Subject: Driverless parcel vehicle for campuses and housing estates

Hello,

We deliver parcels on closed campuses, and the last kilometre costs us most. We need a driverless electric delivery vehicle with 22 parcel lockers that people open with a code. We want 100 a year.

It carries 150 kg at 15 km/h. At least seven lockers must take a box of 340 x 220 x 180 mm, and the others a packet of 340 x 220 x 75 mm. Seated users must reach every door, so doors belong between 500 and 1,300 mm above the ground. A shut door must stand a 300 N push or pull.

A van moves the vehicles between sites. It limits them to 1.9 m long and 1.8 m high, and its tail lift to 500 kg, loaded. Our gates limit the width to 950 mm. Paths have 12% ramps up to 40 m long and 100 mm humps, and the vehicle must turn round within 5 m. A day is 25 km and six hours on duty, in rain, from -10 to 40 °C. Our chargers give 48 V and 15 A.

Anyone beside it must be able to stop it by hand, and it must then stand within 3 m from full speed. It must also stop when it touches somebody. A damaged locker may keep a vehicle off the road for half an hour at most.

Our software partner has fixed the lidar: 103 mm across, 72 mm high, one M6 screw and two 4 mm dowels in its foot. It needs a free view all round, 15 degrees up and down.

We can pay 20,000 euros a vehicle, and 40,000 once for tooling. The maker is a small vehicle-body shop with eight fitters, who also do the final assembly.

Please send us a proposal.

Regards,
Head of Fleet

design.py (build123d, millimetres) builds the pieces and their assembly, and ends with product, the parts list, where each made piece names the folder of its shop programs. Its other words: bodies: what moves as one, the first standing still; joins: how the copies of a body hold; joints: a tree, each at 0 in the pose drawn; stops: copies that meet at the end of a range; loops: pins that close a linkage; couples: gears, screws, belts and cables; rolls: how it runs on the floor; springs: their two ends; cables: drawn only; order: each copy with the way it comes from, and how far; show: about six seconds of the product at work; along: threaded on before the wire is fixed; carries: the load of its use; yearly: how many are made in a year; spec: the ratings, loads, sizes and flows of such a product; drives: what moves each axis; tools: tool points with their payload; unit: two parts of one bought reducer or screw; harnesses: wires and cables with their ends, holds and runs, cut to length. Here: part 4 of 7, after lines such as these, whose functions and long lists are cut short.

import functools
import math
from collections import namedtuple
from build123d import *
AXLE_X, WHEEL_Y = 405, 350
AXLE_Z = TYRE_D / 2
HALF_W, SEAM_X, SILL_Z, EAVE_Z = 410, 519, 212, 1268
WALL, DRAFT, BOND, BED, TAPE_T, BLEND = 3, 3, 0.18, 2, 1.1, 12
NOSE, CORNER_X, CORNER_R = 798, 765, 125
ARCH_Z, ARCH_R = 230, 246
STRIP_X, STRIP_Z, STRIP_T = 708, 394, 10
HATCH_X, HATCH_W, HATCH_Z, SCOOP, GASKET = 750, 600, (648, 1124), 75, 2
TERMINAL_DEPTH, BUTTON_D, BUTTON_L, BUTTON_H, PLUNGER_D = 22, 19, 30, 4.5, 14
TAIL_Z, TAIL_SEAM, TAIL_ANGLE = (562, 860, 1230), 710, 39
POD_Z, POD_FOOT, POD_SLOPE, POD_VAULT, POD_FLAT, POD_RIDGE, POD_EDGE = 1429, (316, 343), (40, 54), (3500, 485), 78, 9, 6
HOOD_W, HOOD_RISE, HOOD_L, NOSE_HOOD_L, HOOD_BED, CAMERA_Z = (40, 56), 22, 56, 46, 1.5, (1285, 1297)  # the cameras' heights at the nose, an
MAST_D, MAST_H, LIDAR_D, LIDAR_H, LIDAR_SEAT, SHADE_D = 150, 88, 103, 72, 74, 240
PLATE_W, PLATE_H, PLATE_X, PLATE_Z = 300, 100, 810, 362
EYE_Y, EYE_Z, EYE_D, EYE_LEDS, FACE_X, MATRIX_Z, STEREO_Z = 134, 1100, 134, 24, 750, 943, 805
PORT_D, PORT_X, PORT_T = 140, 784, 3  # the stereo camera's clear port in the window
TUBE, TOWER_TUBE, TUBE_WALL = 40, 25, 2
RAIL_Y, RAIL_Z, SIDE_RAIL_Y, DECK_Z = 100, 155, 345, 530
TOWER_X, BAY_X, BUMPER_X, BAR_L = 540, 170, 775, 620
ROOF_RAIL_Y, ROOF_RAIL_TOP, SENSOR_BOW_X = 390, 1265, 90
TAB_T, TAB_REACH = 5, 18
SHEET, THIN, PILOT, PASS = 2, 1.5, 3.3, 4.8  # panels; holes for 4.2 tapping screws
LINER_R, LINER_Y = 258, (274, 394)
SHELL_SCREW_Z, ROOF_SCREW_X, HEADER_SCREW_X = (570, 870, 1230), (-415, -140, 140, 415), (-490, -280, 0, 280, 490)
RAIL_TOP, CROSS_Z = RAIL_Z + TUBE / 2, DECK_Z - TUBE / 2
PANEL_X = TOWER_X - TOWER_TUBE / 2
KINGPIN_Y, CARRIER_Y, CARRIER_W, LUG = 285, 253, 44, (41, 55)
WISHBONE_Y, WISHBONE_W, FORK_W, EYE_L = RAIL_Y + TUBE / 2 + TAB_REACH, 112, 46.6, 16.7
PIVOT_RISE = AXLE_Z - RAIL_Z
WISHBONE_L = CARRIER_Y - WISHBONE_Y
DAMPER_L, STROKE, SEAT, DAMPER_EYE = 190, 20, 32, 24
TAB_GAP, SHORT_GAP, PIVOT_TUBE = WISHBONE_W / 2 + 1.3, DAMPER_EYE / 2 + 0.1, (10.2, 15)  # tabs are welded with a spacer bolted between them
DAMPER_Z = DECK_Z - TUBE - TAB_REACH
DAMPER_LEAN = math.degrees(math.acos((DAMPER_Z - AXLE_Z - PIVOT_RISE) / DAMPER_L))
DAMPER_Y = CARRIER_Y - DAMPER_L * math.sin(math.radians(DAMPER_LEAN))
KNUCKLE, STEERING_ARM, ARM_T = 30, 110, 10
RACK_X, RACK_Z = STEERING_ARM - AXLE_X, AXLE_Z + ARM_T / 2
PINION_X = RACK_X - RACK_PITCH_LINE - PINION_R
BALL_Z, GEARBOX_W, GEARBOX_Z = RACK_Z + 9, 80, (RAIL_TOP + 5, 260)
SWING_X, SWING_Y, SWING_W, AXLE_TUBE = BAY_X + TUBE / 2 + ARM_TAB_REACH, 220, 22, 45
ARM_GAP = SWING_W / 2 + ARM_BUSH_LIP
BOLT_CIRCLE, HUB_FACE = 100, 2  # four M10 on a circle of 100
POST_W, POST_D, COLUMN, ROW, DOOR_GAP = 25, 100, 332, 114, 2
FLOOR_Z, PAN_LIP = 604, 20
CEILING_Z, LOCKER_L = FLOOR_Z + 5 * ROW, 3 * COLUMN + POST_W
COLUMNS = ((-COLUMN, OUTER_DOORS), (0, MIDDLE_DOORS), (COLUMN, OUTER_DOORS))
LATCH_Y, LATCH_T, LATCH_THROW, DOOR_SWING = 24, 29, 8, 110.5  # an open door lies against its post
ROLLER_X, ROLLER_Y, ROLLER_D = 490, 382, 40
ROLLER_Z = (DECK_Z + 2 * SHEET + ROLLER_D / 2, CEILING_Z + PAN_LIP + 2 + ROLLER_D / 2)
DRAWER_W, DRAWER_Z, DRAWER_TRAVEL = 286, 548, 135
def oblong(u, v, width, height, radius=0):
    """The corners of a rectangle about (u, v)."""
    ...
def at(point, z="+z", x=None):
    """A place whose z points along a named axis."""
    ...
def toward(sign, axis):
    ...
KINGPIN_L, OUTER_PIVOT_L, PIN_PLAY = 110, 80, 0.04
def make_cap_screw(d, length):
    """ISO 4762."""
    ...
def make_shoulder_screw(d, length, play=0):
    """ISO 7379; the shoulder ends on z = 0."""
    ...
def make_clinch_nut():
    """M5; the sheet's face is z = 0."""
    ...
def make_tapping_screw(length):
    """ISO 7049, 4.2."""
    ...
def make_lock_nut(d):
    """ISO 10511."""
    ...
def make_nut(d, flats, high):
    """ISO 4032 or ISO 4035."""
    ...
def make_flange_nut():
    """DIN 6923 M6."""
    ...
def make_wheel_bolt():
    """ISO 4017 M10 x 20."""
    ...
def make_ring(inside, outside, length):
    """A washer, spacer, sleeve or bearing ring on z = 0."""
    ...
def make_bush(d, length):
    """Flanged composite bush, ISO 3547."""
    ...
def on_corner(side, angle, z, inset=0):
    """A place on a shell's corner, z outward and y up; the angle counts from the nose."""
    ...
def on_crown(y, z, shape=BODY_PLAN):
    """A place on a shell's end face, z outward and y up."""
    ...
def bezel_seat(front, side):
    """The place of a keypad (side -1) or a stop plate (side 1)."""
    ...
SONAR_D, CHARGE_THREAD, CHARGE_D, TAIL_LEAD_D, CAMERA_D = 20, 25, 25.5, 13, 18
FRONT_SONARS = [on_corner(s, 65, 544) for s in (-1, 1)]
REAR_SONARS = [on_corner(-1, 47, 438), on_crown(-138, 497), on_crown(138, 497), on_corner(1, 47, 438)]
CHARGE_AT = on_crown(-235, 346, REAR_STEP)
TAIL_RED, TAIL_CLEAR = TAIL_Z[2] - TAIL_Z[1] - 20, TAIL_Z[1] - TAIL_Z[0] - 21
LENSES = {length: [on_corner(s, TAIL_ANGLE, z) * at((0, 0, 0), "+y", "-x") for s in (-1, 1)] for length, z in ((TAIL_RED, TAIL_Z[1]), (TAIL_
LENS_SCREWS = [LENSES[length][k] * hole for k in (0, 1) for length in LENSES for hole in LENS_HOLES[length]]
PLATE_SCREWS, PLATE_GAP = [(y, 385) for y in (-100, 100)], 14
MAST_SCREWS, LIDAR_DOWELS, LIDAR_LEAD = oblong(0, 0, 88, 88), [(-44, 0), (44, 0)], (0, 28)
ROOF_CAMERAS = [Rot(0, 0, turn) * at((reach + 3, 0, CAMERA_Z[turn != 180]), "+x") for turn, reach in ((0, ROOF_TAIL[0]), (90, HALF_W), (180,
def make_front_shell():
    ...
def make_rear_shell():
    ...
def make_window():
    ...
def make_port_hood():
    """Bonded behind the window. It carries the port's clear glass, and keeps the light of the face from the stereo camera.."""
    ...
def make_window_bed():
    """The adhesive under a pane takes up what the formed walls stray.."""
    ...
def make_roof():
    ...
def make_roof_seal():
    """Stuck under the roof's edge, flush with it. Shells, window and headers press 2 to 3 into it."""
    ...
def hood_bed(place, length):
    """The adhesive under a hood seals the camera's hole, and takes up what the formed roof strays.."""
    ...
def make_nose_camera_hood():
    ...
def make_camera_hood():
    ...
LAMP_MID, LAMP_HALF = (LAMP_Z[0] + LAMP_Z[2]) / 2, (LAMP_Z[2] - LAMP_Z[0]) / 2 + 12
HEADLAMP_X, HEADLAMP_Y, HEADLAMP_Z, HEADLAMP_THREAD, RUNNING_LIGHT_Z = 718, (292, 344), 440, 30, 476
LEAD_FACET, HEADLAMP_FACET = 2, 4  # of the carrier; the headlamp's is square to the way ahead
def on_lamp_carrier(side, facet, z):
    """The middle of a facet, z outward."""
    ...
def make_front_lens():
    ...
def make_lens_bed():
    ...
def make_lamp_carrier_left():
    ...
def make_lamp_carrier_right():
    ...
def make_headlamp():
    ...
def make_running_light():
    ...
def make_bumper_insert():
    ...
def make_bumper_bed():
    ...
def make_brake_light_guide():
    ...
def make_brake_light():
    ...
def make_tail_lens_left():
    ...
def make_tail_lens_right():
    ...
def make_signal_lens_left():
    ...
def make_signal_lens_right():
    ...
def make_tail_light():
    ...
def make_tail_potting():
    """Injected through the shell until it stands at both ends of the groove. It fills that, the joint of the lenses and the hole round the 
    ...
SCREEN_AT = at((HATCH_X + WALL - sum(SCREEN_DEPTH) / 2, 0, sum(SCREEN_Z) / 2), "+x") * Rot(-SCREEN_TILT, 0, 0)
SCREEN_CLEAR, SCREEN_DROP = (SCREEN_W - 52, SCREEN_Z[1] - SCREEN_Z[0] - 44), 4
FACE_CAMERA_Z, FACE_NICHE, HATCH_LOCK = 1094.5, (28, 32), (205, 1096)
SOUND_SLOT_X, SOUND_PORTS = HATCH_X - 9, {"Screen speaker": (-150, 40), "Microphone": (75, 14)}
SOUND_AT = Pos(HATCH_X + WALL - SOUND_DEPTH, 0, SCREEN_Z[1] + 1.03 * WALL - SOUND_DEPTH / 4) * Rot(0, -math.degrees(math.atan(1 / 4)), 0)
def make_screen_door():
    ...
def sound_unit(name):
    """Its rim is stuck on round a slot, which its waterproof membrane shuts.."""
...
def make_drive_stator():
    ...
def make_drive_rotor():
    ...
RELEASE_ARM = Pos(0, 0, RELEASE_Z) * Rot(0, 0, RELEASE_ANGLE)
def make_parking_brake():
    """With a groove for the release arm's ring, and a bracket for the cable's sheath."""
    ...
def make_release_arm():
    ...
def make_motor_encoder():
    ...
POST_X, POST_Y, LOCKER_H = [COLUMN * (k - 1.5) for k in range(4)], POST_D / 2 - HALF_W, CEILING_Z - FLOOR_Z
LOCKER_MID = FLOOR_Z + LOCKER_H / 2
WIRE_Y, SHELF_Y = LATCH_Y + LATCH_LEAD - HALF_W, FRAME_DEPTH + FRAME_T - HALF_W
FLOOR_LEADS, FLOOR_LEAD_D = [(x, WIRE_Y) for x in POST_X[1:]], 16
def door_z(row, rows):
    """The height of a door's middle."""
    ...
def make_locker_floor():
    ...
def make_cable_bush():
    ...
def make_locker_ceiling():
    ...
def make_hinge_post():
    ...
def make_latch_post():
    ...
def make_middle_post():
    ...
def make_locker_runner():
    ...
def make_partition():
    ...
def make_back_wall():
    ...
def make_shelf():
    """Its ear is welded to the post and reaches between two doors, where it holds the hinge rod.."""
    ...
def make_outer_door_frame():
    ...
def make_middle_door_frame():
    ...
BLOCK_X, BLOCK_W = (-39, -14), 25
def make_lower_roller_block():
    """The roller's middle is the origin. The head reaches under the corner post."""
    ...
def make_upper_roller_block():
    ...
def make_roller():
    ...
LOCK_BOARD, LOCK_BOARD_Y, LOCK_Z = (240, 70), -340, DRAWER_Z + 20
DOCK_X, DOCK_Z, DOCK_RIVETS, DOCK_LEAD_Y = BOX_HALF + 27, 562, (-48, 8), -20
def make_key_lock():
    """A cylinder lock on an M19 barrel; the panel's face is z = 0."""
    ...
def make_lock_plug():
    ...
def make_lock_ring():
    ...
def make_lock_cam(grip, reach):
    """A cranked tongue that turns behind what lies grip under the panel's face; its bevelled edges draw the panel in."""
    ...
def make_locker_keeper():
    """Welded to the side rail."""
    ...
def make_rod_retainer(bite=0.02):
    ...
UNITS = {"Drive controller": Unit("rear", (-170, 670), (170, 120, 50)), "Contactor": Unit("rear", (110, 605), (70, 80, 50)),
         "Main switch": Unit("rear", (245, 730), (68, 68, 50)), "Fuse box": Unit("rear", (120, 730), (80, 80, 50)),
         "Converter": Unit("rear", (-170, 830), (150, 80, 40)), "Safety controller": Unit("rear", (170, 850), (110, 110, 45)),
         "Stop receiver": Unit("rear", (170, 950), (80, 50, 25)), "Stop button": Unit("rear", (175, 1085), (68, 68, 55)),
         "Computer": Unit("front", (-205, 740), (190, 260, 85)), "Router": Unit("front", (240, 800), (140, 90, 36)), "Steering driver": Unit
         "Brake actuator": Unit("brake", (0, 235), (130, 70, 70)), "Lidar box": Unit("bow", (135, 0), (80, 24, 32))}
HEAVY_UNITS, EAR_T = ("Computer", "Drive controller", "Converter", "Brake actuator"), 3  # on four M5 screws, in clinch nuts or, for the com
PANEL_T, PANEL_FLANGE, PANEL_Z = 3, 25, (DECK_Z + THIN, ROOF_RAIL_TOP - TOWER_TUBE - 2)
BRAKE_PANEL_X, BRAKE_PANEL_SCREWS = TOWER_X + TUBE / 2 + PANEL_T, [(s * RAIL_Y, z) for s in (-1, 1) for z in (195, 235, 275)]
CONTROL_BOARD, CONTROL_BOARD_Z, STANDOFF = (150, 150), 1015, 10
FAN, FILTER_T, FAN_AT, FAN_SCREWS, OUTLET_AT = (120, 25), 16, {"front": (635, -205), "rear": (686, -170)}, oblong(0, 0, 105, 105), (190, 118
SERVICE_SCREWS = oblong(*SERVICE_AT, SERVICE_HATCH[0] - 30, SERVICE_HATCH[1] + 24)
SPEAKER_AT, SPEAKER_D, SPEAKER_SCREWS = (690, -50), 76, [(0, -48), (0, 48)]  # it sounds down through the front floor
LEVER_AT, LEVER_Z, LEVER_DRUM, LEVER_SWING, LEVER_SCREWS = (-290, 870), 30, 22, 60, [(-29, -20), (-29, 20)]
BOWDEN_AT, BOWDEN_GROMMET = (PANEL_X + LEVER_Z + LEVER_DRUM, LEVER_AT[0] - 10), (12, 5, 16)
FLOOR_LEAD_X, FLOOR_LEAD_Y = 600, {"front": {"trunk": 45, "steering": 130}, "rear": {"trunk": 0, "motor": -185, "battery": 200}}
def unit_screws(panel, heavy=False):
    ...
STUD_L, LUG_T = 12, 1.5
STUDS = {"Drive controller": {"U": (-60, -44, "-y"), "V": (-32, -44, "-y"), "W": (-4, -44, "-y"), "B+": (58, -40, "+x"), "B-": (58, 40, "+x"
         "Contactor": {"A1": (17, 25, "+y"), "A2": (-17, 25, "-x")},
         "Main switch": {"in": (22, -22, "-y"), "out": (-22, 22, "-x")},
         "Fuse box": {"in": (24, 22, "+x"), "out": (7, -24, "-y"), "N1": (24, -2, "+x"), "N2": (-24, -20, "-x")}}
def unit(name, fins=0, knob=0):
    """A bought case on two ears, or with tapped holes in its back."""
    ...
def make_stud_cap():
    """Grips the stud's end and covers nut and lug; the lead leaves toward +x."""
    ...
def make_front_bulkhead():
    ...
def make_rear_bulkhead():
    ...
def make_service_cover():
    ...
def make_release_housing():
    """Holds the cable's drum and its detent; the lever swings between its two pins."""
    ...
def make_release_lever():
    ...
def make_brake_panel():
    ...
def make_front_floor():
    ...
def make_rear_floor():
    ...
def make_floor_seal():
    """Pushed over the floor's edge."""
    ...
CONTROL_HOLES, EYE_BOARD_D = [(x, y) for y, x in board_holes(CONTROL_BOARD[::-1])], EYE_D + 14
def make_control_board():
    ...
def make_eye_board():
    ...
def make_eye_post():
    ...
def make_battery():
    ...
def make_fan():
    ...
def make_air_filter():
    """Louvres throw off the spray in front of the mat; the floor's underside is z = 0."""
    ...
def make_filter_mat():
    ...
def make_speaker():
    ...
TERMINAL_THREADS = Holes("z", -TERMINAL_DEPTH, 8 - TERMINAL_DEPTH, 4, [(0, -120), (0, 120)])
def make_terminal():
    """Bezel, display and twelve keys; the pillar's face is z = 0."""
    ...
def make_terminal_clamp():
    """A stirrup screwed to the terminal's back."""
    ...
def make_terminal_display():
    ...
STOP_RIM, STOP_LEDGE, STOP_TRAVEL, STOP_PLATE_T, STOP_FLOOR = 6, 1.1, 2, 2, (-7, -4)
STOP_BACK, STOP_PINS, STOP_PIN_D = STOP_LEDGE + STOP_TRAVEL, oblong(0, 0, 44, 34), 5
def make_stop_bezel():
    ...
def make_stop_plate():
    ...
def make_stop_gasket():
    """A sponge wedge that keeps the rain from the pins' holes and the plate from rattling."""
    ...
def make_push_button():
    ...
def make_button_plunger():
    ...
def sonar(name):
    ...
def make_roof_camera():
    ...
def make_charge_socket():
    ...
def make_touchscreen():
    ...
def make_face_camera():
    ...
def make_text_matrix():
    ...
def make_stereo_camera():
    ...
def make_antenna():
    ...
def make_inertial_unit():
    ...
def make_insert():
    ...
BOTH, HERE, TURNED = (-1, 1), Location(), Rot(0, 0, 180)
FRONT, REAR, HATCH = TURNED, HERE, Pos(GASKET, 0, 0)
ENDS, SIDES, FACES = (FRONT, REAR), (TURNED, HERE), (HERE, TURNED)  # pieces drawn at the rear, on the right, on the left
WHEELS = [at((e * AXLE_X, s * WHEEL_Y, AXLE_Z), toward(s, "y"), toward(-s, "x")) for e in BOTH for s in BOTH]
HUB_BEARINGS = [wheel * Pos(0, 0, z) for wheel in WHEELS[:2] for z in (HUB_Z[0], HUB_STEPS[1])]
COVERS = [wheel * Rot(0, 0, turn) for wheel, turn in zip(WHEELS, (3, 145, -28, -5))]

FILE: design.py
KNUCKLES = [at((-AXLE_X, s * KINGPIN_Y, AXLE_Z), toward(s, "z")) for s in BOTH]
CARRIERS = [at((-AXLE_X, s * CARRIER_Y, AXLE_Z), x=toward(s, "x")) for s in BOTH]
INNER_PIVOTS, OUTER_PIVOTS = ([at((-AXLE_X, s * y, AXLE_Z + u * PIVOT_RISE), "-x") for s in BOTH for u in BOTH] for y in (WISHBONE_Y, CARRIER_Y))
DAMPERS = [Pos(-AXLE_X, s * CARRIER_Y, AXLE_Z + PIVOT_RISE) * Rot(s * DAMPER_LEAN, 0, 0) for s in BOTH] + [at((AXLE_X, s * SWING_Y, DAMPER_Z - DAMPER_L), x="+y") for s in BOTH]
SHORT_PIVOTS = ([at((-AXLE_X, s * DAMPER_Y, DAMPER_Z), "-x", "-z") for s in BOTH] + [at((AXLE_X, s * SWING_Y, DAMPER_Z), toward(s, "y"), "-z") for s in BOTH]
                + [at((SWING_X, s * SWING_Y, AXLE_Z), toward(s, "y")) for s in BOTH])
SHORT_GAPS = [SHORT_GAP] * 4 + [ARM_GAP] * 2
CAP_PIVOTS = [at((AXLE_X, s * SWING_Y, DAMPER_Z - DAMPER_L), toward(-s, "y")) for s in BOTH]
BALLS = [Pos(RACK_X, s * y, BALL_Z) for s in BOTH for y in (WISHBONE_Y, CARRIER_Y)]
AXLE = Pos(AXLE_X, 0, AXLE_Z)
MOTOR = AXLE * at((INPUT_SHAFT[0], MOTOR_FACE, INPUT_SHAFT[1]), "-y")
GEARBOX, STEERING_MOTOR, PINION = (Pos(PINION_X, 0, z) for z in (*GEARBOX_Z, RACK_Z))
DOORS = [(face, x, *door) for face in FACES for x, doors in COLUMNS for door in doors]  # in the order of their numbers
LATCHES = [face * Pos(x + (COLUMN - POST_W) / 2, LATCH_Y - HALF_W, door_z(row, rows)) for face, x, row, rows in DOORS]
LOCK_BOARDS = [face * Pos(0, LOCK_BOARD_Y, DRAWER_Z + STANDOFF) for face in FACES]
KEY_LOCKS = [(face * at((0, -HALF_W, LOCK_Z), "-y"), THIN) for face in FACES] + [(HATCH * at((HATCH_X + WALL, *HATCH_LOCK), "+x"), WALL)]
HATCH_HINGES = [Pos(*HATCH_AXIS, z) for z in HATCH_HINGE_Z]
LEAF_AT = {size: [face * at((x, -HALF_W, door_z(row, rows)), "+y") for face, x, row, rows in DOORS if rows == size] for size in (1, 2)}
FRONT_LENSES = [FRONT * Pos(0, 0, LAMP_MID) * turn for turn in (HERE, Rot(180, 0, 0))]
ROLLERS = [[at((e * ROLLER_X, k * ROLLER_Y / 3, z), x=toward(e, "x")) for e in BOTH for k in thirds] for z, thirds in zip(ROLLER_Z, ((-3, -1, 1, 3), (-3, 3)))]
KEEPERS = [Pos(x, KEEPER_Y, KEEPER_Z) for x in KEEPER_X]
PAWL, DOCK = Pos(*PAWL_AT, KEEPER_Z), Pos(DOCK_X, 0, DOCK_Z)
PANELS = {"front": FRONT * at((PANEL_X, 0, 0), "+x"), "rear": at((PANEL_X, 0, 0), "+x"), "brake": at((BRAKE_PANEL_X, 0, 0), "+x"), "bow": at((-SENSOR_BOW_X, 0, ROOF_RAIL_TOP), x="+y")}
BULKHEADS = [PANELS["front"], PANELS["rear"]]
UNIT_AT = {name: PANELS[u.panel] * Pos(*u.at) for name, u in UNITS.items()}
UNIT_BOLTS, UNIT_SCREWS = ([PANELS[panel] * Pos(*point) for panel in PANELS if panel != "front" for point in unit_screws(panel, heavy)] for heavy in (True, False))
FANS, SPEAKER = [end * Pos(*point, DECK_Z) for end, point in zip(ENDS, FAN_AT.values())], FRONT * Pos(*SPEAKER_AT, DECK_Z)
LEVER, BRAKE = PANELS["rear"] * Pos(*LEVER_AT), MOTOR * Pos(0, 0, MOTOR_L)
STUD_AT = [UNIT_AT[name] * at((x, y, UNITS[name].size[2]), x=way) for name, studs in STUDS.items() for x, y, way in studs.values()]
CONTROL_BOARDS = [panel * Pos(0, CONTROL_BOARD_Z, STANDOFF - PANEL_T) for panel in BULKHEADS]
MASK = FRONT * at((FACE_X, 0, 0), "+x")
EYES = [FRONT * seat for seat in EYE_SEATS]
EYE_BOARDS = [eye * Pos(0, 0, -13.6) for eye in EYES]
TERMINALS, STOP_PLATES = ([end * bezel_seat(end is FRONT, side) for end in ENDS] for side in BOTH)
BUTTONS = [plate * Pos(0, 0, STOP_FLOOR[1]) for plate in STOP_PLATES]
SONARS = [FRONT * p for p in FRONT_SONARS] + REAR_SONARS
HEADLAMPS = [FRONT * on_lamp_carrier(s, HEADLAMP_FACET, HEADLAMP_Z) for s in (1, -1)]

TAILS = [on_corner(s, TAIL_ANGLE, 0) for s in BOTH]
SHELL_LUGS = [end * at((TOWER_X + TOWER_TUBE / 2, s * SIDE_RAIL_Y, z), toward(s, "z")) for end in ENDS for s in BOTH for z in SHELL_SCREW_Z]
ROOF_LUGS = [side * Pos(x, ROOF_RAIL_Y, ROOF_RAIL_TOP + SHEET) for side in SIDES for x in ROOF_SCREW_X]
LINERS = [side * Pos(e * AXLE_X, 0, ARCH_Z) for side in SIDES for e in BOTH]
STAYS = [liner * seat for liner in LINERS for seat in STAY_SEATS]
LIDAR, SENSOR_PLATE = Pos(0, 0, POD_Z + LIDAR_SEAT), Pos(0, 0, ROOF_RAIL_TOP)
DOWN = Rot(180, 0, 0)
placed = {}


def copies(name, piece, *places):
    placed[name] = places or [HERE]
    return [place * piece for place in placed[name]]


def spread(places, points=((0, 0),), z=0, turn=HERE):
    """The points of a pattern, at height z, at each of the places."""
    return [place * Pos(x, y, z) * turn for place in places for x, y in points]


def facing(places, z):
    """Two places at each, z to either side and pointing away from it."""
    return [place * turn * Pos(0, 0, z) for place in places for turn in (HERE, DOWN)]


if __name__ == "__main__":
    short_screw = make_tapping_screw(9.5)
    assembly = Compound(children=[
        *copies("Lower rail", make_lower_rail(), *[Pos(0, s * RAIL_Y, RAIL_Z) for s in BOTH]),  # Lower rail
        *copies("Bumper tube", make_bumper_tube(), *[end * at((BUMPER_X, 0, RAIL_Z), "+x") for end in ENDS]),  # Bumper tube
        *copies("Tie tube", make_tie_tube(), *[at((x, y, RAIL_Z), x="+y") for x, y in ((-TOWER_X, 0), (-BAY_X, 0), (BAY_X, 0), (TOWER_X, 0), (BAY_X, -2 * RAIL_Y), (BAY_X, 2 * RAIL_Y))]),  # Tie tube
        *copies("Frame post", make_frame_post(), *[at((x, s * y, (DECK_Z - TUBE + RAIL_TOP) / 2), "+x", "+z") for x, y in ((-TOWER_X, RAIL_Y), (-BAY_X, RAIL_Y), (BAY_X, SWING_Y), (TOWER_X, RAIL_Y)) for s in BOTH]),  # Frame post
        *copies("Wishbone rail", make_wishbone_rail(), *[Pos(-(TOWER_X + BAY_X) / 2, s * RAIL_Y, AXLE_Z + PIVOT_RISE) for s in BOTH]),  # Wishbone rail
        *copies("Side rail", make_side_rail(), *[Pos(0, s * SIDE_RAIL_Y, CROSS_Z) for s in BOTH]),  # Side rail
        *copies("Cross member", make_cross_member(), *[at((x, 0, CROSS_Z), x=toward(x, "y")) for x in (-TOWER_X, -BAY_X, BAY_X, TOWER_X, -AXLE_X, AXLE_X)]),  # Cross member
        *copies("Tower post", make_tower_post(), *[end * at((TOWER_X, s * SIDE_RAIL_Y * e, TOWER_MID), "+x", "+z") for e, end in zip(BOTH, ENDS) for s in BOTH]),  # Tower post
        *copies("Roof bow", make_roof_bow(), *[at((x, 0, ROOF_RAIL_TOP - TOWER_TUBE / 2), x="+y") for x in (-TOWER_X, TOWER_X, -SENSOR_BOW_X, SENSOR_BOW_X)]),  # Roof bow
        *copies("Roof rail", make_roof_rail(), *[Pos(0, s * ROOF_RAIL_Y, ROOF_RAIL_TOP - TOWER_TUBE / 2) for s in BOTH]),  # Roof rail
        *copies("Pivot tab", make_pivot_tab(), *facing([at(p.position, "+x", toward(p.position.Y, "y")) for p in INNER_PIVOTS], TAB_GAP + TAB_T / 2), *facing(SHORT_PIVOTS[:4], SHORT_GAP + TAB_T / 2)),  # Pivot tab
        *copies("Arm tab", make_arm_tab(), *facing(SHORT_PIVOTS[4:], ARM_GAP + TAB_T / 2)),  # Arm tab
        *copies("Long cable rail", make_long_cable_rail(), *[Pos(0, y, DECK_Z - TUBE - CABLE_RAIL[1] / 2) for y in DECK_LANES.values()], *[Pos(0, y, ROOF_RAIL_TOP + CABLE_RAIL[1] / 2) for y in ROOF_LANES.values()]),  # Long cable rail
        *copies("Short cable rail", make_short_cable_rail(), *[Pos(e * (TOWER_X + BAY_X) / 2, y, DECK_Z - TUBE - CABLE_RAIL[1] / 2) for e, y in SHORT_RAILS.values()]),  # Short cable rail
        *copies("Rack plate", make_rack_plate(), Pos(PINION_X, 0, RAIL_TOP)),  # Rack plate
        *copies("Battery tray", make_battery_tray()),  # Battery tray
        *copies("Sensor plate", make_sensor_plate(), SENSOR_PLATE),  # Sensor plate
        *copies("Mast bracket", make_mast_bracket(), SENSOR_PLATE * Pos(0, 0, SHEET)),  # Mast bracket
        *copies("Upper roller block", make_upper_roller_block(), *ROLLERS[1]),  # Upper roller block
        *copies("Camera stub", make_camera_stub(), *[Pos(TOWER_TUBE + CAMERA_STUB_L / 2 - STEREO_X, s * SIDE_RAIL_Y, STEREO_Z) for s in BOTH]),  # Camera stub
        *copies("Camera bar", make_camera_bar(), FRONT * at((STEREO_X - TOWER_TUBE / 2, 0, STEREO_Z), "+x")),  # Camera bar
        *copies("Hinge stub", make_hinge_stub(), *[Pos(TOWER_X + (TOWER_TUBE + HINGE_STUB_L) / 2, -SIDE_RAIL_Y, z) for z in HATCH_HINGE_Z]),  # Hinge stub
        *copies("Hinge cheek", make_hinge_cheek(), *[hinge * Pos(0, 0, z) for hinge in HATCH_HINGES for z in (-TOWER_TUBE / 2 - CHEEK_T, TOWER_TUBE / 2)]),  # Hinge cheek
        *copies("Wishbone web", make_wishbone_web(), *[at(p.position, x=toward(p.position.Y, "x")) for p in INNER_PIVOTS]),  # Wishbone web
        *copies("Wishbone sleeve", make_wishbone_sleeve(), *spread(INNER_PIVOTS, z=-WISHBONE_W / 2)),  # Wishbone sleeve
        *copies("Wishbone eye", make_wishbone_eye(), *facing(OUTER_PIVOTS, FORK_W / 2)),  # Wishbone eye
        *copies("Wishbone bush", make_bush(PIVOT_TUBE[1], 9), *facing(INNER_PIVOTS, WISHBONE_W / 2)),  # Wishbone bush
        *copies("Wishbone pivot tube", make_wishbone_pivot_tube(), *spread(INNER_PIVOTS, z=-TAB_GAP)),  # Wishbone pivot tube
        *copies("Inner pivot bolt", make_cap_screw(10, 140), *spread(INNER_PIVOTS, z=TAB_GAP + TAB_T)),  # Inner pivot bolt
        *copies("Inner pivot nut", make_lock_nut(10), *spread(INNER_PIVOTS, z=-TAB_GAP - TAB_T, turn=DOWN)),  # Inner pivot nut
        *copies("Outer pivot bolt", make_shoulder_screw(10, OUTER_PIVOT_L, PIN_PLAY), *spread(OUTER_PIVOTS, z=FORK_W / 2 + EYE_L - OUTER_PIVOT_L)),  # Outer pivot bolt
        *copies("Outer pivot nut", make_lock_nut(8), *spread(OUTER_PIVOTS, z=-FORK_W / 2 - EYE_L, turn=DOWN)),  # Outer pivot nut
        *copies("Carrier", make_carrier(), *CARRIERS),  # Carrier
        *copies("Carrier bush", make_bush(10, 9), *facing(OUTER_PIVOTS, CARRIER_W / 2)),  # Carrier bush
        *copies("Kingpin", make_shoulder_screw(12, KINGPIN_L, PIN_PLAY), *spread(CARRIERS, [(0, KINGPIN_Y - CARRIER_Y)], LUG[1] - KINGPIN_L)),  # Kingpin
        *copies("Kingpin nut", make_lock_nut(10), *spread(CARRIERS, [(0, KINGPIN_Y - CARRIER_Y)], -LUG[1], DOWN)),  # Kingpin nut
        *copies("Knuckle", make_knuckle(), *KNUCKLES),  # Knuckle
        *copies("Kingpin bush", make_bush(12, 17), *facing(KNUCKLES, KNUCKLE_H / 2)),  # Kingpin bush
        *copies("Steering arm", make_steering_arm(), *KNUCKLES),  # Steering arm
        *copies("Caliper bracket", make_caliper_bracket(), *KNUCKLES),  # Caliper bracket
        *copies("Brake caliper", make_brake_caliper(), *KNUCKLES),  # Brake caliper
        *copies("Caliper screw", make_cap_screw(8, 20), *[knuckle * at((x, -CALIPER_BRACKET_T / 2, z), "-y") for knuckle in KNUCKLES for x, z in CALIPER_SCREWS]),  # Caliper screw
        *copies("Brake disc", make_brake_disc(), *spread(WHEELS[:2], z=DISC_SEAT - DISC_T)),  # Brake disc
        *copies("Disc screw", make_cap_screw(5, 16), *spread(WHEELS[:2], DISC_SCREWS, DISC_SEAT - DISC_T, DOWN)),  # Disc screw
        *copies("Hub", make_hub(), *WHEELS[:2]),  # Hub
        *copies("Hub bearing inner", make_bearing_ring(HUB_BEARING[0], 32, HUB_BEARING[2]), *HUB_BEARINGS),  # Hub bearing inner
        *copies("Hub bearing outer", make_bearing_ring(32.4, *HUB_BEARING[1:]), *HUB_BEARINGS),  # Hub bearing outer
        *copies("Bearing spacer", make_bearing_spacer(), *spread(WHEELS[:2], z=HUB_STEPS[0])),  # Bearing spacer
        *copies("Spindle washer", make_ring(*SPINDLE_WASHER), *spread(WHEELS[:2], z=HUB_Z[1])),  # Spindle washer
        *copies("Spindle nut", make_lock_nut(16), *spread(WHEELS[:2], z=HUB_Z[1] + SPINDLE_WASHER[2])),  # Spindle nut
        *copies("Damper body", make_damper_body(), *DAMPERS),  # Damper body
        *copies("Damper rod", make_damper_rod(), *DAMPERS),  # Damper rod
        *copies("Road spring", make_road_spring(), *spread(DAMPERS, z=SEAT)),  # Road spring
        *copies("Bump rubber", make_ring(*BUMP_RUBBER), *spread(DAMPERS, z=DAMPER_L - SEAT - 5 - BUMP_RUBBER[2])),  # Bump rubber
        *copies("Damper ball", make_damper_ball(), *[damper * at((0, 0, z), "+x") for damper in DAMPERS for z in (0, DAMPER_L)]),  # Damper ball
        *copies("Short pivot bolt", make_cap_screw(10, 50), *[place * Pos(0, 0, gap + TAB_T) for place, gap in zip(SHORT_PIVOTS, SHORT_GAPS)]),  # Short pivot bolt
        *copies("Short pivot nut", make_lock_nut(10), *[place * DOWN * Pos(0, 0, gap + TAB_T) for place, gap in zip(SHORT_PIVOTS, SHORT_GAPS)]),  # Short pivot nut
        *copies("Rack housing", make_rack_housing(), GEARBOX),  # Rack housing
        *copies("Housing screw", make_cap_screw(6, 16), *spread([GEARBOX], GEARBOX_SCREWS, -5, DOWN)),  # Housing screw
        *copies("Rack guide", make_rack_guide(), *facing([at((RACK_X, 0, RACK_Z), "-y")], GEARBOX_W / 2)),  # Rack guide
        *copies("Bellows", make_bellows(), *facing([at((RACK_X, 0, RACK_Z), "-y")], GEARBOX_W / 2)),  # Bellows
        *copies("Rack", make_rack(), Pos(RACK_X, 0, RACK_Z)),  # Rack
        *copies("Rack stop pin", make_ring(0, 5, 28), *[Pos(RACK_X, s * RACK_STOP_Y, RACK_Z - 14) for s in BOTH]),  # Rack stop pin
        *copies("Pinion", make_pinion(), PINION),  # Pinion
        *copies("Pinion spacer", make_ring(PINION_BEARING[0] + 0.1, 28, PINION_SPACER), *facing([PINION], PINION_W / 2)),  # Pinion spacer
        *copies("Pinion bearing inner", make_bearing_ring(PINION_BEARING[0], 28.8, PINION_BEARING[2]), *facing([PINION], PINION_W / 2 + PINION_SPACER)),  # Pinion bearing inner
        *copies("Pinion bearing outer", make_bearing_ring(29.2, *PINION_BEARING[1:]), *facing([PINION], PINION_W / 2 + PINION_SPACER)),  # Pinion bearing outer
        *copies("Steering motor", make_steering_motor(), STEERING_MOTOR),  # Steering motor
        *copies("Steering shaft", make_steering_shaft(), STEERING_MOTOR),  # Steering shaft
        *copies("Steering motor screw", make_cap_screw(5, 16), *spread([STEERING_MOTOR], STEERING_MOTOR_SCREWS, 8)),  # Steering motor screw
        *copies("Angle magnet", make_ring(0, 10, 3), STEERING_MOTOR * Pos(0, 0, SHAFT_END - 3)),  # Angle magnet
        *copies("Angle sensor", make_angle_sensor(), GEARBOX),  # Angle sensor
        *copies("Angle sensor screw", make_cap_screw(4, 12), *spread([GEARBOX], ANGLE_SENSOR_SCREWS, -5, DOWN)),  # Angle sensor screw
        *copies("Rod end", make_rod_end(), *[ball * Rot(0, 0, turn) for ball, turn in zip(BALLS, (-90, 90, 90, -90))]),  # Rod end
        *copies("Rod end ball", make_rod_end_ball(), *BALLS),  # Rod end ball
        *copies("Ball spacer", make_ring(8.2, 11, 3), *spread(BALLS, z=-9)),  # Ball spacer
        *copies("Tie rod", make_tie_rod(), *[at((RACK_X, s * (WISHBONE_Y + WISHBONE_L / 2 + 35), BALL_Z), toward(s, "y")) for s in BOTH]),  # Tie rod
        *copies("Jam nut", make_nut(8, 13, 4), *facing([at((RACK_X, s * (WISHBONE_Y + WISHBONE_L / 2), BALL_Z), "+y") for s in BOTH], WISHBONE_L / 2 - 40)),  # Jam nut
        *copies("Inner joint screw", make_cap_screw(8, 25), *spread(BALLS[::2], z=6)),  # Inner joint screw
        *copies("Outer joint screw", make_cap_screw(8, 40), *spread(BALLS[1::2], z=6)),  # Outer joint screw
        *copies("Outer joint nut", make_lock_nut(8), *spread(BALLS[1::2], z=-9 - ARM_T, turn=DOWN)),  # Outer joint nut
        *copies("Trailing arm", make_trailing_arm(), *[AXLE * Pos(0, s * SWING_Y) for s in BOTH]),  # Trailing arm
        *copies("Trailing arm bush", make_trailing_arm_bush(), *facing(SHORT_PIVOTS[4:], SWING_W / 2)),  # Trailing arm bush
        *copies("Arm pivot tube", make_arm_pivot_tube(), *spread(SHORT_PIVOTS[4:], z=-ARM_GAP)),  # Arm pivot tube
        *copies("Axle cap", make_axle_cap(), *[AXLE * Pos(0, s * SWING_Y) for s in BOTH]),  # Axle cap
        *copies("Axle clamp screw", make_cap_screw(8, 100), *spread([AXLE * Pos(0, s * SWING_Y) for s in BOTH], CLAMP_SCREWS, -AXLE_PAD[1] - ARM_DEPTH, DOWN)),  # Axle clamp screw
        *copies("Cap pivot bolt", make_cap_screw(10, 60), *spread(CAP_PIVOTS, z=CARRIER_W / 2)),  # Cap pivot bolt
        *copies("Cap pivot nut", make_lock_nut(10), *spread(CAP_PIVOTS, z=-CARRIER_W / 2, turn=DOWN)),  # Cap pivot nut
        *copies("Transaxle case", make_transaxle_case(), AXLE),  # Transaxle case
        *copies("Differential", make_differential(), AXLE),  # Differential
        *copies("Layshaft", make_layshaft(), AXLE * Pos(LAYSHAFT[0], 0, LAYSHAFT[1])),  # Layshaft
        *copies("Input shaft", make_input_shaft(), MOTOR),  # Input shaft
        *copies("Half shaft", make_half_shaft(), *WHEELS[2:]),  # Half shaft
        *copies("Axle bearing", make_bearing_ring(AXLE_BEARING[0] + 0.06, *AXLE_BEARING[1:]), *spread(WHEELS[2:], z=AXLE_END - 24 - WHEEL_Y)),  # Axle bearing
        *copies("Axle seal", make_axle_seal(), *spread(WHEELS[2:], z=AXLE_END - 8 - WHEEL_Y)),  # Axle seal
        *copies("Drive stator", make_drive_stator(), MOTOR),  # Drive stator
        *copies("Drive rotor", make_drive_rotor(), MOTOR),  # Drive rotor
        *copies("Parking brake", make_parking_brake(), BRAKE),  # Parking brake
        *copies("Release arm", make_release_arm(), BRAKE * RELEASE_ARM),  # Release arm
        *copies("Motor encoder", make_motor_encoder(), MOTOR * Pos(0, 0, MOTOR_L + BRAKE_L)),  # Motor encoder
        *copies("Drive motor screw", make_cap_screw(6, 16), *spread([MOTOR], MOTOR_SCREWS, 8)),  # Drive motor screw
        *copies("Tyre", make_tyre(), *WHEELS),  # Tyre
        *copies("Rim", make_rim(), *WHEELS),  # Rim
        *copies("Wheel bolt", make_wheel_bolt(), *spread(WHEELS, WHEEL_BOLTS, HUB_FACE + 4)),  # Wheel bolt
        *copies("Wheel cover", make_wheel_cover(), *COVERS),  # Wheel cover
        *copies("Wheel inlay", make_wheel_inlay(), *spread(COVERS, z=DISH_Z)),  # Wheel inlay
        *copies("Cover clip", make_cover_clip(), *[cover * Rot(0, 0, turn) for cover in COVERS for turn in (30, 150, 270)]),  # Cover clip
        *copies("Battery", make_battery(), Pos(0, 0, SILL_LIP_Z + SHEET)),  # Battery
        *copies("Battery bolt", make_cap_screw(8, 20), *spread([HERE], BATTERY_BOLTS, SILL_LIP_Z + SHEET + 4)),  # Battery bolt
        *copies("Battery nut", make_lock_nut(8), *spread([HERE], BATTERY_BOLTS, SILL_LIP_Z, DOWN)),  # Battery nut
        *copies("Deck", make_deck(), Pos(0, 0, DECK_Z)),  # Deck
        *copies("Deck grommet", make_grommet(SHEET), Pos(*DECK_LEAD, DECK_Z)),  # Deck grommet
        *copies("Locker guide", make_locker_guide(), *spread(ENDS, [(ROLLER_X, 0)], DECK_Z + SHEET)),  # Locker guide
        *copies("Lower cheek", make_lower_cheek(), *spread(ENDS, [(ROLLER_CHEEK_X, s * (ROLLER_Y - 9)) for s in BOTH], DECK_Z + 2 * SHEET + ROLLER_CHEEK[2] / 2)),  # Lower cheek
        *copies("Locker keeper", make_locker_keeper(), *KEEPERS),  # Locker keeper
        *copies("Deck screw", short_screw, *spread(SIDES, [(x, SIDE_RAIL_Y) for x in DECK_SCREW_X], DECK_Z + SHEET), *spread([HERE], oblong(0, 0, 2 * GUIDE_SCREW_X, 2 * SIDE_RAIL_Y), DECK_Z + 2 * SHEET)),  # Deck screw
        *copies("Arch liner", make_arch_liner(), *LINERS),  # Arch liner
        *copies("Liner screw", short_screw, *spread(SIDES, [(e * AXLE_X, y) for e in BOTH for y in LINER_SCREW_Y], ARCH_Z + LINER_R, DOWN)),  # Liner screw
        *copies("Liner stay", make_liner_stay(), *STAYS),  # Liner stay
        *copies("Stay screw", make_cap_screw(5, 10), *spread(STAYS, z=SHEET)),  # Stay screw
        *copies("Bumper grommet", make_grommet(TUBE_WALL, BAR_GROMMET), *[end * at((BUMPER_X - TUBE / 2, BAR_LEAD_Y, RAIL_Z), "+x") for end in ENDS]),  # Bumper grommet
        *copies("Contact rail", make_contact_rail(), *spread(ENDS, [(BUMPER_X + TUBE / 2, 0)], RAIL_Z)),  # Contact rail
        *copies("Contact bar", make_contact_bar(), *spread(ENDS, [(BUMPER_X + TUBE / 2, 0)], RAIL_Z)),  # Contact bar
        *copies("Contact bar screw", make_cap_screw(6, 10), *[end * at((BUMPER_X + TUBE / 2 - TUBE_WALL, y, RAIL_Z), "-x") for end in ENDS for y in BAR_SCREW_Y]),  # Contact bar screw
        *copies("Front bulkhead", make_front_bulkhead(), PANELS["front"]),  # Front bulkhead
        *copies("Rear bulkhead", make_rear_bulkhead(), PANELS["rear"]),  # Rear bulkhead
        *copies("Bulkhead screw", short_screw, *spread(BULKHEADS, [(s * SIDE_RAIL_Y, z) for s in BOTH for z in BULKHEAD_SCREW_Z], -PANEL_T, DOWN)),  # Bulkhead screw
        *copies("Foot screw", make_tapping_screw(13), *spread(ENDS, FOOT_SCREWS, PANEL_Z[0] + PANEL_T)),  # Foot screw
        *copies("Front floor", make_front_floor(), FRONT * Pos(0, 0, DECK_Z)),  # Front floor
        *copies("Rear floor", make_rear_floor(), Pos(0, 0, DECK_Z)),  # Rear floor
        *copies("Floor seal", make_floor_seal(), *spread(ENDS, z=DECK_Z)),  # Floor seal
        *copies("Floor grommet", make_grommet(THIN), *[end * Pos(FLOOR_LEAD_X, y, DECK_Z) for end, leads in zip(ENDS, FLOOR_LEAD_Y.values()) for y in leads.values()]),  # Floor grommet
        *copies("Brake panel", make_brake_panel(), PANELS["brake"]),  # Brake panel
        *copies("Brake panel screw", short_screw, *spread([PANELS["brake"]], BRAKE_PANEL_SCREWS)),  # Brake panel screw
        *copies("Drive controller", unit("Drive controller", fins=11), UNIT_AT["Drive controller"]),  # Drive controller
        *copies("Contactor", unit("Contactor"), UNIT_AT["Contactor"]),  # Contactor
        *copies("Main switch", unit("Main switch", knob=30), UNIT_AT["Main switch"]),  # Main switch
        *copies("Fuse box", unit("Fuse box"), UNIT_AT["Fuse box"]),  # Fuse box
        *copies("Converter", unit("Converter", fins=13), UNIT_AT["Converter"]),  # Converter
        *copies("Brake actuator", unit("Brake actuator", knob=44), UNIT_AT["Brake actuator"]),  # Brake actuator
        *copies("Computer", unit("Computer", fins=17), UNIT_AT["Computer"]),  # Computer
        *copies("Router", unit("Router"), UNIT_AT["Router"]),  # Router
        *copies("Steering driver", unit("Steering driver", fins=11), UNIT_AT["Steering driver"]),  # Steering driver
        *copies("Safety controller", unit("Safety controller"), UNIT_AT["Safety controller"]),  # Safety controller
        *copies("Stop receiver", unit("Stop receiver"), UNIT_AT["Stop receiver"]),  # Stop receiver
        *copies("Lidar box", unit("Lidar box"), UNIT_AT["Lidar box"]),  # Lidar box
        *copies("Stop button", unit("Stop button", knob=40), UNIT_AT["Stop button"]),  # Stop button
        *copies("Speaker", make_speaker(), SPEAKER * Pos(0, 0, THIN)),  # Speaker
        *copies("Speaker screw", make_cap_screw(4, 12), *spread([SPEAKER], SPEAKER_SCREWS, THIN + EAR_T)),  # Speaker screw
        *copies("Speaker nut", make_lock_nut(4), *spread([SPEAKER], SPEAKER_SCREWS, turn=DOWN)),  # Speaker nut
        *copies("Release housing", make_release_housing(), LEVER),  # Release housing
        *copies("Release lever", make_release_lever(), LEVER),  # Release lever
        *copies("Release screw", short_screw, *spread([LEVER], LEVER_SCREWS, EAR_T)),  # Release screw
        *copies("Release grommet", make_grommet(THIN, BOWDEN_GROMMET), Pos(*BOWDEN_AT, DECK_Z)),  # Release grommet
        *copies("Service cover", make_service_cover(), PANELS["front"] * Pos(0, 0, -PANEL_T - SHEET)),  # Service cover
        *copies("Cover screw", make_cap_screw(5, 10), *spread([PANELS["front"]], SERVICE_SCREWS, -PANEL_T - SHEET, DOWN)),  # Cover screw
        *copies("Front unit bolt", make_cap_screw(5, 10), *spread([PANELS["front"]], unit_screws("front", heavy=True), -PANEL_T, DOWN)),  # Front unit bolt
        *copies("Stud nut", make_flange_nut(), *spread(STUD_AT, z=LUG_T)),  # Stud nut
        *copies("Stud cap", make_stud_cap(), *STUD_AT),  # Stud cap
        *copies("Unit screw", short_screw, *spread(UNIT_SCREWS, z=EAR_T)),  # Unit screw
        *copies("Unit bolt", make_cap_screw(5, 10), *spread(UNIT_BOLTS, z=EAR_T)),  # Unit bolt
        *copies("Clinch nut", make_clinch_nut(), *spread([PANELS["front"]], SERVICE_SCREWS), *spread(UNIT_BOLTS, z=-PANEL_T, turn=DOWN)),  # Clinch nut
        *copies("Fan", make_fan(), *spread(FANS, z=THIN)),  # Fan
        *copies("Air filter", make_air_filter(), *FANS),  # Air filter
        *copies("Filter mat", make_filter_mat(), *spread(FANS, turn=DOWN)),  # Filter mat
        *copies("Fan screw", make_cap_screw(4, 50), *spread(FANS, FAN_SCREWS, THIN + FAN[1])),  # Fan screw
        *copies("Fan nut", make_lock_nut(4), *spread(FANS, FAN_SCREWS, -FILTER_T, DOWN)),  # Fan nut
        *copies("Control board", make_control_board(), *CONTROL_BOARDS),  # Control board
        *copies("Control standoff", make_ring(3, 4.2, STANDOFF), *spread(CONTROL_BOARDS, CONTROL_HOLES, -STANDOFF)),  # Control standoff
        *copies("Control board screw", make_cap_screw(3, 8), *spread(CONTROL_BOARDS, CONTROL_HOLES, 1.6)),  # Control board screw
        *copies("Antenna", make_antenna(), *[SENSOR_PLATE * Pos(e * ANTENNA_X, 0, SHEET) for e in BOTH]),  # Antenna
        *copies("Inertial unit", make_inertial_unit(), SENSOR_PLATE * Pos(0, 0, SHEET)),  # Inertial unit
        *copies("Sensor screw", make_cap_screw(4, 10), *spread([SENSOR_PLATE], [(e * ANTENNA_X + x, y) for e in BOTH for x, y in ANTENNA_SCREWS] + IMU_SCREWS, turn=DOWN)),  # Sensor screw
        *copies("Front shell", make_front_shell(), FRONT),  # Front shell
        *copies("Rear shell", make_rear_shell(), REAR),  # Rear shell
        *copies("Shell block", make_shell_block(), *SHELL_LUGS),  # Shell block
        *copies("Shell insert", make_insert(), *[lug * at((0, 0, 0), "-x") for lug in SHELL_LUGS]),  # Shell insert
        *copies("Shell screw", make_cap_screw(6, 12), *[lug * at((-TUBE_WALL, 0, 0), "-x") for lug in SHELL_LUGS]),  # Shell screw
        *copies("Window", make_window(), FRONT),  # Window
        *copies("Window bed", make_window_bed(), FRONT),  # Window bed
        *copies("Face mask", make_face_mask(), FRONT),  # Face mask
        *copies("Mask tape", make_mask_tape(), *[FRONT * on_corner(s, 81, MATRIX_Z, CORNER_R) for s in BOTH]),  # Mask tape
        *copies("Eye ring", make_eye_ring(), *EYES),  # Eye ring
        *copies("Eye board", make_eye_board(), *EYE_BOARDS),  # Eye board
        *copies("Eye post", make_eye_post(), *spread(EYE_BOARDS, EYE_POSTS, 1.6)),  # Eye post
        *copies("Eye screw", make_cap_screw(3, 8), *spread(EYE_BOARDS, EYE_POSTS, turn=DOWN)),  # Eye screw
        *copies("Text matrix", make_text_matrix(), MASK * Pos(0, MATRIX_Z)),  # Text matrix
        *copies("Matrix screw", make_cap_screw(4, 8), *spread([MASK], MATRIX_SCREWS, -2, DOWN)),  # Matrix screw
        *copies("Stereo camera", make_stereo_camera(), MASK * Pos(0, 0, STEREO_X - FACE_X)),  # Stereo camera
        *copies("Camera screw", make_cap_screw(6, 10), *spread([MASK], STEREO_SCREWS, STEREO_X - FACE_X - TUBE_WALL, DOWN)),  # Camera screw
        *copies("Port hood", make_port_hood(), FRONT),  # Port hood
        *copies("Port glass", make_ring(0, PORT_D - 0.3, PORT_T), MASK * Pos(0, STEREO_Z, PORT_X - FACE_X)),  # Port glass

        *copies("Front lens", make_front_lens(), *FRONT_LENSES),  # Front lens
        *copies("Lens bed", make_lens_bed(), *FRONT_LENSES),  # Lens bed
        *copies("Lamp carrier left", make_lamp_carrier_left(), FRONT),  # Lamp carrier left
        *copies("Lamp carrier right", make_lamp_carrier_right(), FRONT),  # Lamp carrier right
        *copies("Running light", make_running_light(), *[FRONT * Pos(0, 0, RUNNING_LIGHT_Z) * turn for turn in (HERE, DOWN)]),  # Running light
        *copies("Headlamp", make_headlamp(), *HEADLAMPS),  # Headlamp
        *copies("Headlamp nut", make_nut(HEADLAMP_THREAD, 36, 5), *spread(HEADLAMPS, z=-THIN, turn=DOWN)),  # Headlamp nut
        *copies("Bumper insert", make_bumper_insert(), FRONT),  # Bumper insert
        *copies("Bumper bed", make_bumper_bed(), FRONT),  # Bumper bed
        *copies("Number plate", make_number_plate(), FRONT * at((PLATE_X, 0, PLATE_Z), "-x", "-y")),  # Number plate
        *copies("Plate spacer", make_ring(4.5, 9, PLATE_GAP), *[FRONT * at((PLATE_X - 1.5, y, z), "-x") for y, z in PLATE_SCREWS]),  # Plate spacer
        *copies("Plate screw", make_cap_screw(4, 25), *[FRONT * at((PLATE_X, y, z), "+x") for y, z in PLATE_SCREWS]),  # Plate screw
        *copies("Plate nut", make_lock_nut(4), *[FRONT * at((on_crown(abs(y) + 3.5, z).position.X - WALL, y, z), "-x") for y, z in PLATE_SCREWS]),  # Plate nut
        *copies("Terminal", make_terminal(), *TERMINALS),  # Terminal
        *copies("Terminal display", make_terminal_display(), *TERMINALS),  # Terminal display
        *copies("Terminal clamp", make_terminal_clamp(), *TERMINALS),  # Terminal clamp
        *copies("Terminal screw", make_cap_screw(4, 8), *spread(TERMINALS, TERMINAL_THREADS.centres, -TERMINAL_DEPTH - SHEET, DOWN)),  # Terminal screw
        *copies("Stop bezel", make_stop_bezel(), *STOP_PLATES),  # Stop bezel
        *copies("Stop plate", make_stop_plate(), *STOP_PLATES),  # Stop plate
        *copies("Stop gasket", make_stop_gasket(), *BUTTONS),  # Stop gasket
        *copies("Plate retainer", make_rod_retainer(0.12), *spread(STOP_PLATES, STOP_PINS, STOP_FLOOR[0], DOWN)),  # Plate retainer
        *copies("Push button", make_push_button(), *BUTTONS),  # Push button
        *copies("Button plunger", make_button_plunger(), *BUTTONS),  # Button plunger
        *copies("Button nut", make_lock_ring(), *spread(STOP_PLATES, z=STOP_FLOOR[0])),  # Button nut
        *copies("Sonar", sonar("Sonar"), *SONARS),  # Sonar
        *copies("Side sonar", sonar("Side sonar"), *[at((x, s * HALF_W, z), toward(s, "y"), toward(-s, "x")) for s in BOTH for x, z in SIDE_SONARS]),  # Side sonar
        *copies("Tail lens left", make_tail_lens_left(), LENSES[TAIL_RED][0]),  # Tail lens left
        *copies("Tail lens right", make_tail_lens_right(), LENSES[TAIL_RED][1]),  # Tail lens right
        *copies("Signal lens left", make_signal_lens_left(), LENSES[TAIL_CLEAR][0]),  # Signal lens left
        *copies("Signal lens right", make_signal_lens_right(), LENSES[TAIL_CLEAR][1]),  # Signal lens right
        *copies("Lens washer", make_ring(3.1, 8, 1), *spread(LENS_SCREWS, z=0.1 - WALL, turn=DOWN)),  # Lens washer
        *copies("Lens screw", make_cap_screw(3, 10), *spread(LENS_SCREWS, z=-WALL - 0.8, turn=DOWN)),  # Lens screw
        *copies("Tail light", make_tail_light(), *TAILS),  # Tail light
        *copies("Tail potting", make_tail_potting(), *TAILS),  # Tail potting
        *copies("Brake light guide", make_brake_light_guide(), Pos(0, 0, STRIP_Z)),  # Brake light guide
        *copies("Brake light", make_brake_light(), Pos(0, 0, STRIP_Z)),  # Brake light
        *copies("Charge socket", make_charge_socket(), CHARGE_AT),  # Charge socket
        *copies("Socket nut", make_nut(CHARGE_THREAD, 32, 6), CHARGE_AT * Pos(0, 0, -WALL - 0.15) * DOWN),  # Socket nut
        *copies("Door gasket", make_door_gasket(), Pos(HATCH_X, 0, sum(HATCH_Z) / 2)),  # Door gasket
        *copies("Screen door", make_screen_door(), HATCH),  # Screen door
        *copies("Screen frame", make_screen_frame()),  # Screen frame
        *copies("Screen frame bed", make_screen_frame_bed()),  # Screen frame bed
        *copies("Hinge arm", make_hinge_arm(), *HATCH_HINGES),  # Hinge arm
        *copies("Hinge bush", make_hinge_bush(), *facing(HATCH_HINGES, NECK_T / 2)),  # Hinge bush
        *copies("Hinge pin", make_shoulder_screw(*HINGE_PIN), *spread(HATCH_HINGES, z=-HINGE_PIN[1] / 2)),  # Hinge pin
        *copies("Hinge stop", make_shoulder_screw(*HINGE_PIN), *spread(HATCH_HINGES, [HATCH_STOP], -HINGE_PIN[1] / 2)),  # Hinge stop
        *copies("Hinge nut", make_lock_nut(6), *spread(HATCH_HINGES, [(0, 0), HATCH_STOP], -HINGE_PIN[1] / 2, DOWN)),  # Hinge nut
        *copies("Screen gasket", make_screen_gasket(), HATCH * SCREEN_AT * at((0, -SCREEN_DROP, -WALL), "+y", "-z")),  # Screen gasket
        *copies("Touchscreen", make_touchscreen(), HATCH * SCREEN_AT),  # Touchscreen
        *copies("Screen screw", make_cap_screw(4, 10), *[HATCH * SCREEN_AT * at((s * SCREEN_FRAME_Y[1], *lug), toward(s, "x")) for s in BOTH for lug in SCREEN_LUGS]),  # Screen screw
        *copies("Screen speaker", sound_unit("Screen speaker"), HATCH * SOUND_AT * Pos(0, SOUND_PORTS["Screen speaker"][0])),  # Screen speaker
        *copies("Microphone", sound_unit("Microphone"), HATCH * SOUND_AT * Pos(0, SOUND_PORTS["Microphone"][0])),  # Microphone
        *copies("Face camera", make_face_camera(), HATCH * at((HATCH_X, 0, FACE_CAMERA_Z), "+x")),  # Face camera
        *copies("Key lock", make_key_lock(), *[place for place, _ in KEY_LOCKS]),  # Key lock
        *copies("Lock ring", make_lock_ring(), *[place * Pos(0, 0, -t) for place, t in KEY_LOCKS]),  # Lock ring
        *copies("Lock plug", make_lock_plug(), *[place for place, _ in KEY_LOCKS]),  # Lock plug
        *copies("Lock cam", make_lock_cam(2 * WALL + GASKET, 32), KEY_LOCKS[2][0]),  # Lock cam
        *copies("Drawer cam", make_lock_cam(SHEET, 28), *[place for place, _ in KEY_LOCKS[:2]]),  # Drawer cam
        *copies("Skirt left", make_skirt_left()),  # Skirt left
        *copies("Skirt right", make_skirt_right()),  # Skirt right
        *copies("Skirt screw", short_screw, *[Pos(x, s * SKIRT_SCREW_Y, DECK_Z + 2 * SHEET) for s in BOTH for x in SKIRT_SCREW_X]),  # Skirt screw
        *copies("Sill screw", short_screw, *[Pos(x, s * (SKIRT_SCREW_Y - 3), SILL_LIP_Z - SHEET) * DOWN for s in BOTH for x in SILL_SCREW_X]),  # Sill screw
        *copies("Header", make_header(), *SIDES),  # Header
        *copies("Header screw", short_screw, *spread(SIDES, [(x, ROOF_RAIL_Y) for x in HEADER_SCREW_X], ROOF_RAIL_TOP + SHEET)),  # Header screw
        *copies("Roof", make_roof()),  # Roof
        *copies("Roof seal", make_roof_seal()),  # Roof seal
        *copies("Roof block", make_roof_block(), *ROOF_LUGS),  # Roof block
        *copies("Roof insert", make_insert(), *spread(ROOF_LUGS, turn=DOWN)),  # Roof insert
        *copies("Roof washer", make_ring(8.4, 24, 3), *spread(ROOF_LUGS, z=-TOWER_TUBE - SHEET, turn=DOWN)),  # Roof washer
        *copies("Roof screw", make_shoulder_screw(8, 30), *spread(ROOF_LUGS, turn=DOWN)),  # Roof screw
        *copies("Camera hood", make_camera_hood(), *ROOF_CAMERAS[:2], ROOF_CAMERAS[3]),  # Camera hood
        *copies("Nose camera hood", make_nose_camera_hood(), ROOF_CAMERAS[2]),  # Nose camera hood
        *copies("Hood bed", hood_bed(ROOF_CAMERAS[1], HOOD_L), *ROOF_CAMERAS[:2], ROOF_CAMERAS[3]),  # Hood bed
        *copies("Nose hood bed", hood_bed(ROOF_CAMERAS[2], NOSE_HOOD_L), ROOF_CAMERAS[2]),  # Nose hood bed
        *copies("Roof camera", make_roof_camera(), *ROOF_CAMERAS),  # Roof camera
        *copies("Mast", make_mast(), Pos(0, 0, POD_Z)),  # Mast
        *copies("Mast plug", make_mast_plug(), at((MAST_PORT_X, 0, POD_Z + MAST_PORT_Z), "+x")),  # Mast plug
        *copies("Mast seal", make_o_ring(MAST_SEAL), Pos(0, 0, POD_Z + GLAND / 2)),  # Mast seal
        *copies("Lidar seal", make_o_ring(LIDAR_SEAL), Pos(0, 0, POD_Z + MAST_H - SEAL_SEAT[1] + CORD / 2)),  # Lidar seal
        *copies("Mast screw", make_cap_screw(6, 16), *spread([HERE], MAST_SCREWS, POD_Z - WALL - SHEET, DOWN)),  # Mast screw
        *copies("Lidar", make_lidar(), LIDAR),  # Lidar
        *copies("Lidar dowel", make_ring(0, 4, 12), *spread([LIDAR], LIDAR_DOWELS, -8)),  # Lidar dowel
        *copies("Lidar screw", make_cap_screw(6, 16), LIDAR * Pos(0, 0, -8) * DOWN),  # Lidar screw
        *copies("Lidar cap", make_lidar_cap(), LIDAR * Pos(0, 0, LIDAR_H)),  # Lidar cap
        *copies("Sun shade", make_sun_shade(), LIDAR * Pos(0, 0, LIDAR_H + CAP_Z[1])),  # Sun shade
        *copies("Shade screw", make_cap_screw(3, 8), *spread([LIDAR], SHADE_SCREWS, LIDAR_H + CAP_Z[1] + SHEET)),  # Shade screw
        *copies("Locker floor", make_locker_floor(), Pos(0, 0, FLOOR_Z)),  # Locker floor
        *copies("Locker ceiling", make_locker_ceiling(), Pos(0, 0, CEILING_Z)),  # Locker ceiling
        *copies("Hinge post", make_hinge_post(), *[face * at((POST_X[0], POST_Y, LOCKER_MID), "-x", "+z") for face in FACES]),  # Hinge post
        *copies("Latch post", make_latch_post(), *[face * at((x, POST_Y, LOCKER_MID), "-x", "+z") for face in FACES for x in POST_X[1::2]]),  # Latch post
        *copies("Middle post", make_middle_post(), *[face * at((POST_X[2], POST_Y, LOCKER_MID), "-x", "+z") for face in FACES]),  # Middle post
        *copies("Partition", make_partition(), *[at((x, 0, LOCKER_MID), "+x") for x in POST_X]),  # Partition
        *copies("Back wall", make_back_wall(), *[at((x, 0, LOCKER_MID), "+y") for x, _ in COLUMNS]),  # Back wall
        *copies("Shelf", make_shelf(), *[face * Pos(x, 0, FLOOR_Z + row * ROW) for face, x, row, _ in DOORS if row]),  # Shelf
        *copies("Outer door frame", make_outer_door_frame(), *[face * at((x, SHELF_Y, 0), "-y") for face in FACES for x, _ in COLUMNS[::2]]),  # Outer door frame
        *copies("Middle door frame", make_middle_door_frame(), *[face * at((0, SHELF_Y, 0), "-y") for face in FACES]),  # Middle door frame
        *copies("Cable bush", make_cable_bush(), *spread(FACES, FLOOR_LEADS, FLOOR_Z - SHEET)),  # Cable bush
        *copies("Locker runner", make_locker_runner(), *[at((e * ROLLER_X, 0, CEILING_Z + (PAN_LIP + SHEET) / 2), x="+y") for e in BOTH]),  # Locker runner
        *copies("Upper cheek", make_upper_cheek(), *spread(ENDS, [(ROLLER_CHEEK_X, s * ROLLER_Y) for s in BOTH], CEILING_Z + PAN_LIP + ROLLER_CHEEK[2] / 2)),  # Upper cheek
        *copies("Lower roller block", make_lower_roller_block(), *ROLLERS[0]),  # Lower roller block
        *copies("Roller", make_roller(), *[place * Rot(0, 90, 0) for level in ROLLERS for place in level]),  # Roller
        *copies("Roller nut", make_nut(12, 18, 6), *[place * at((BLOCK_X[0], 0, 0), "-x") for level in ROLLERS for place in level]),  # Roller nut
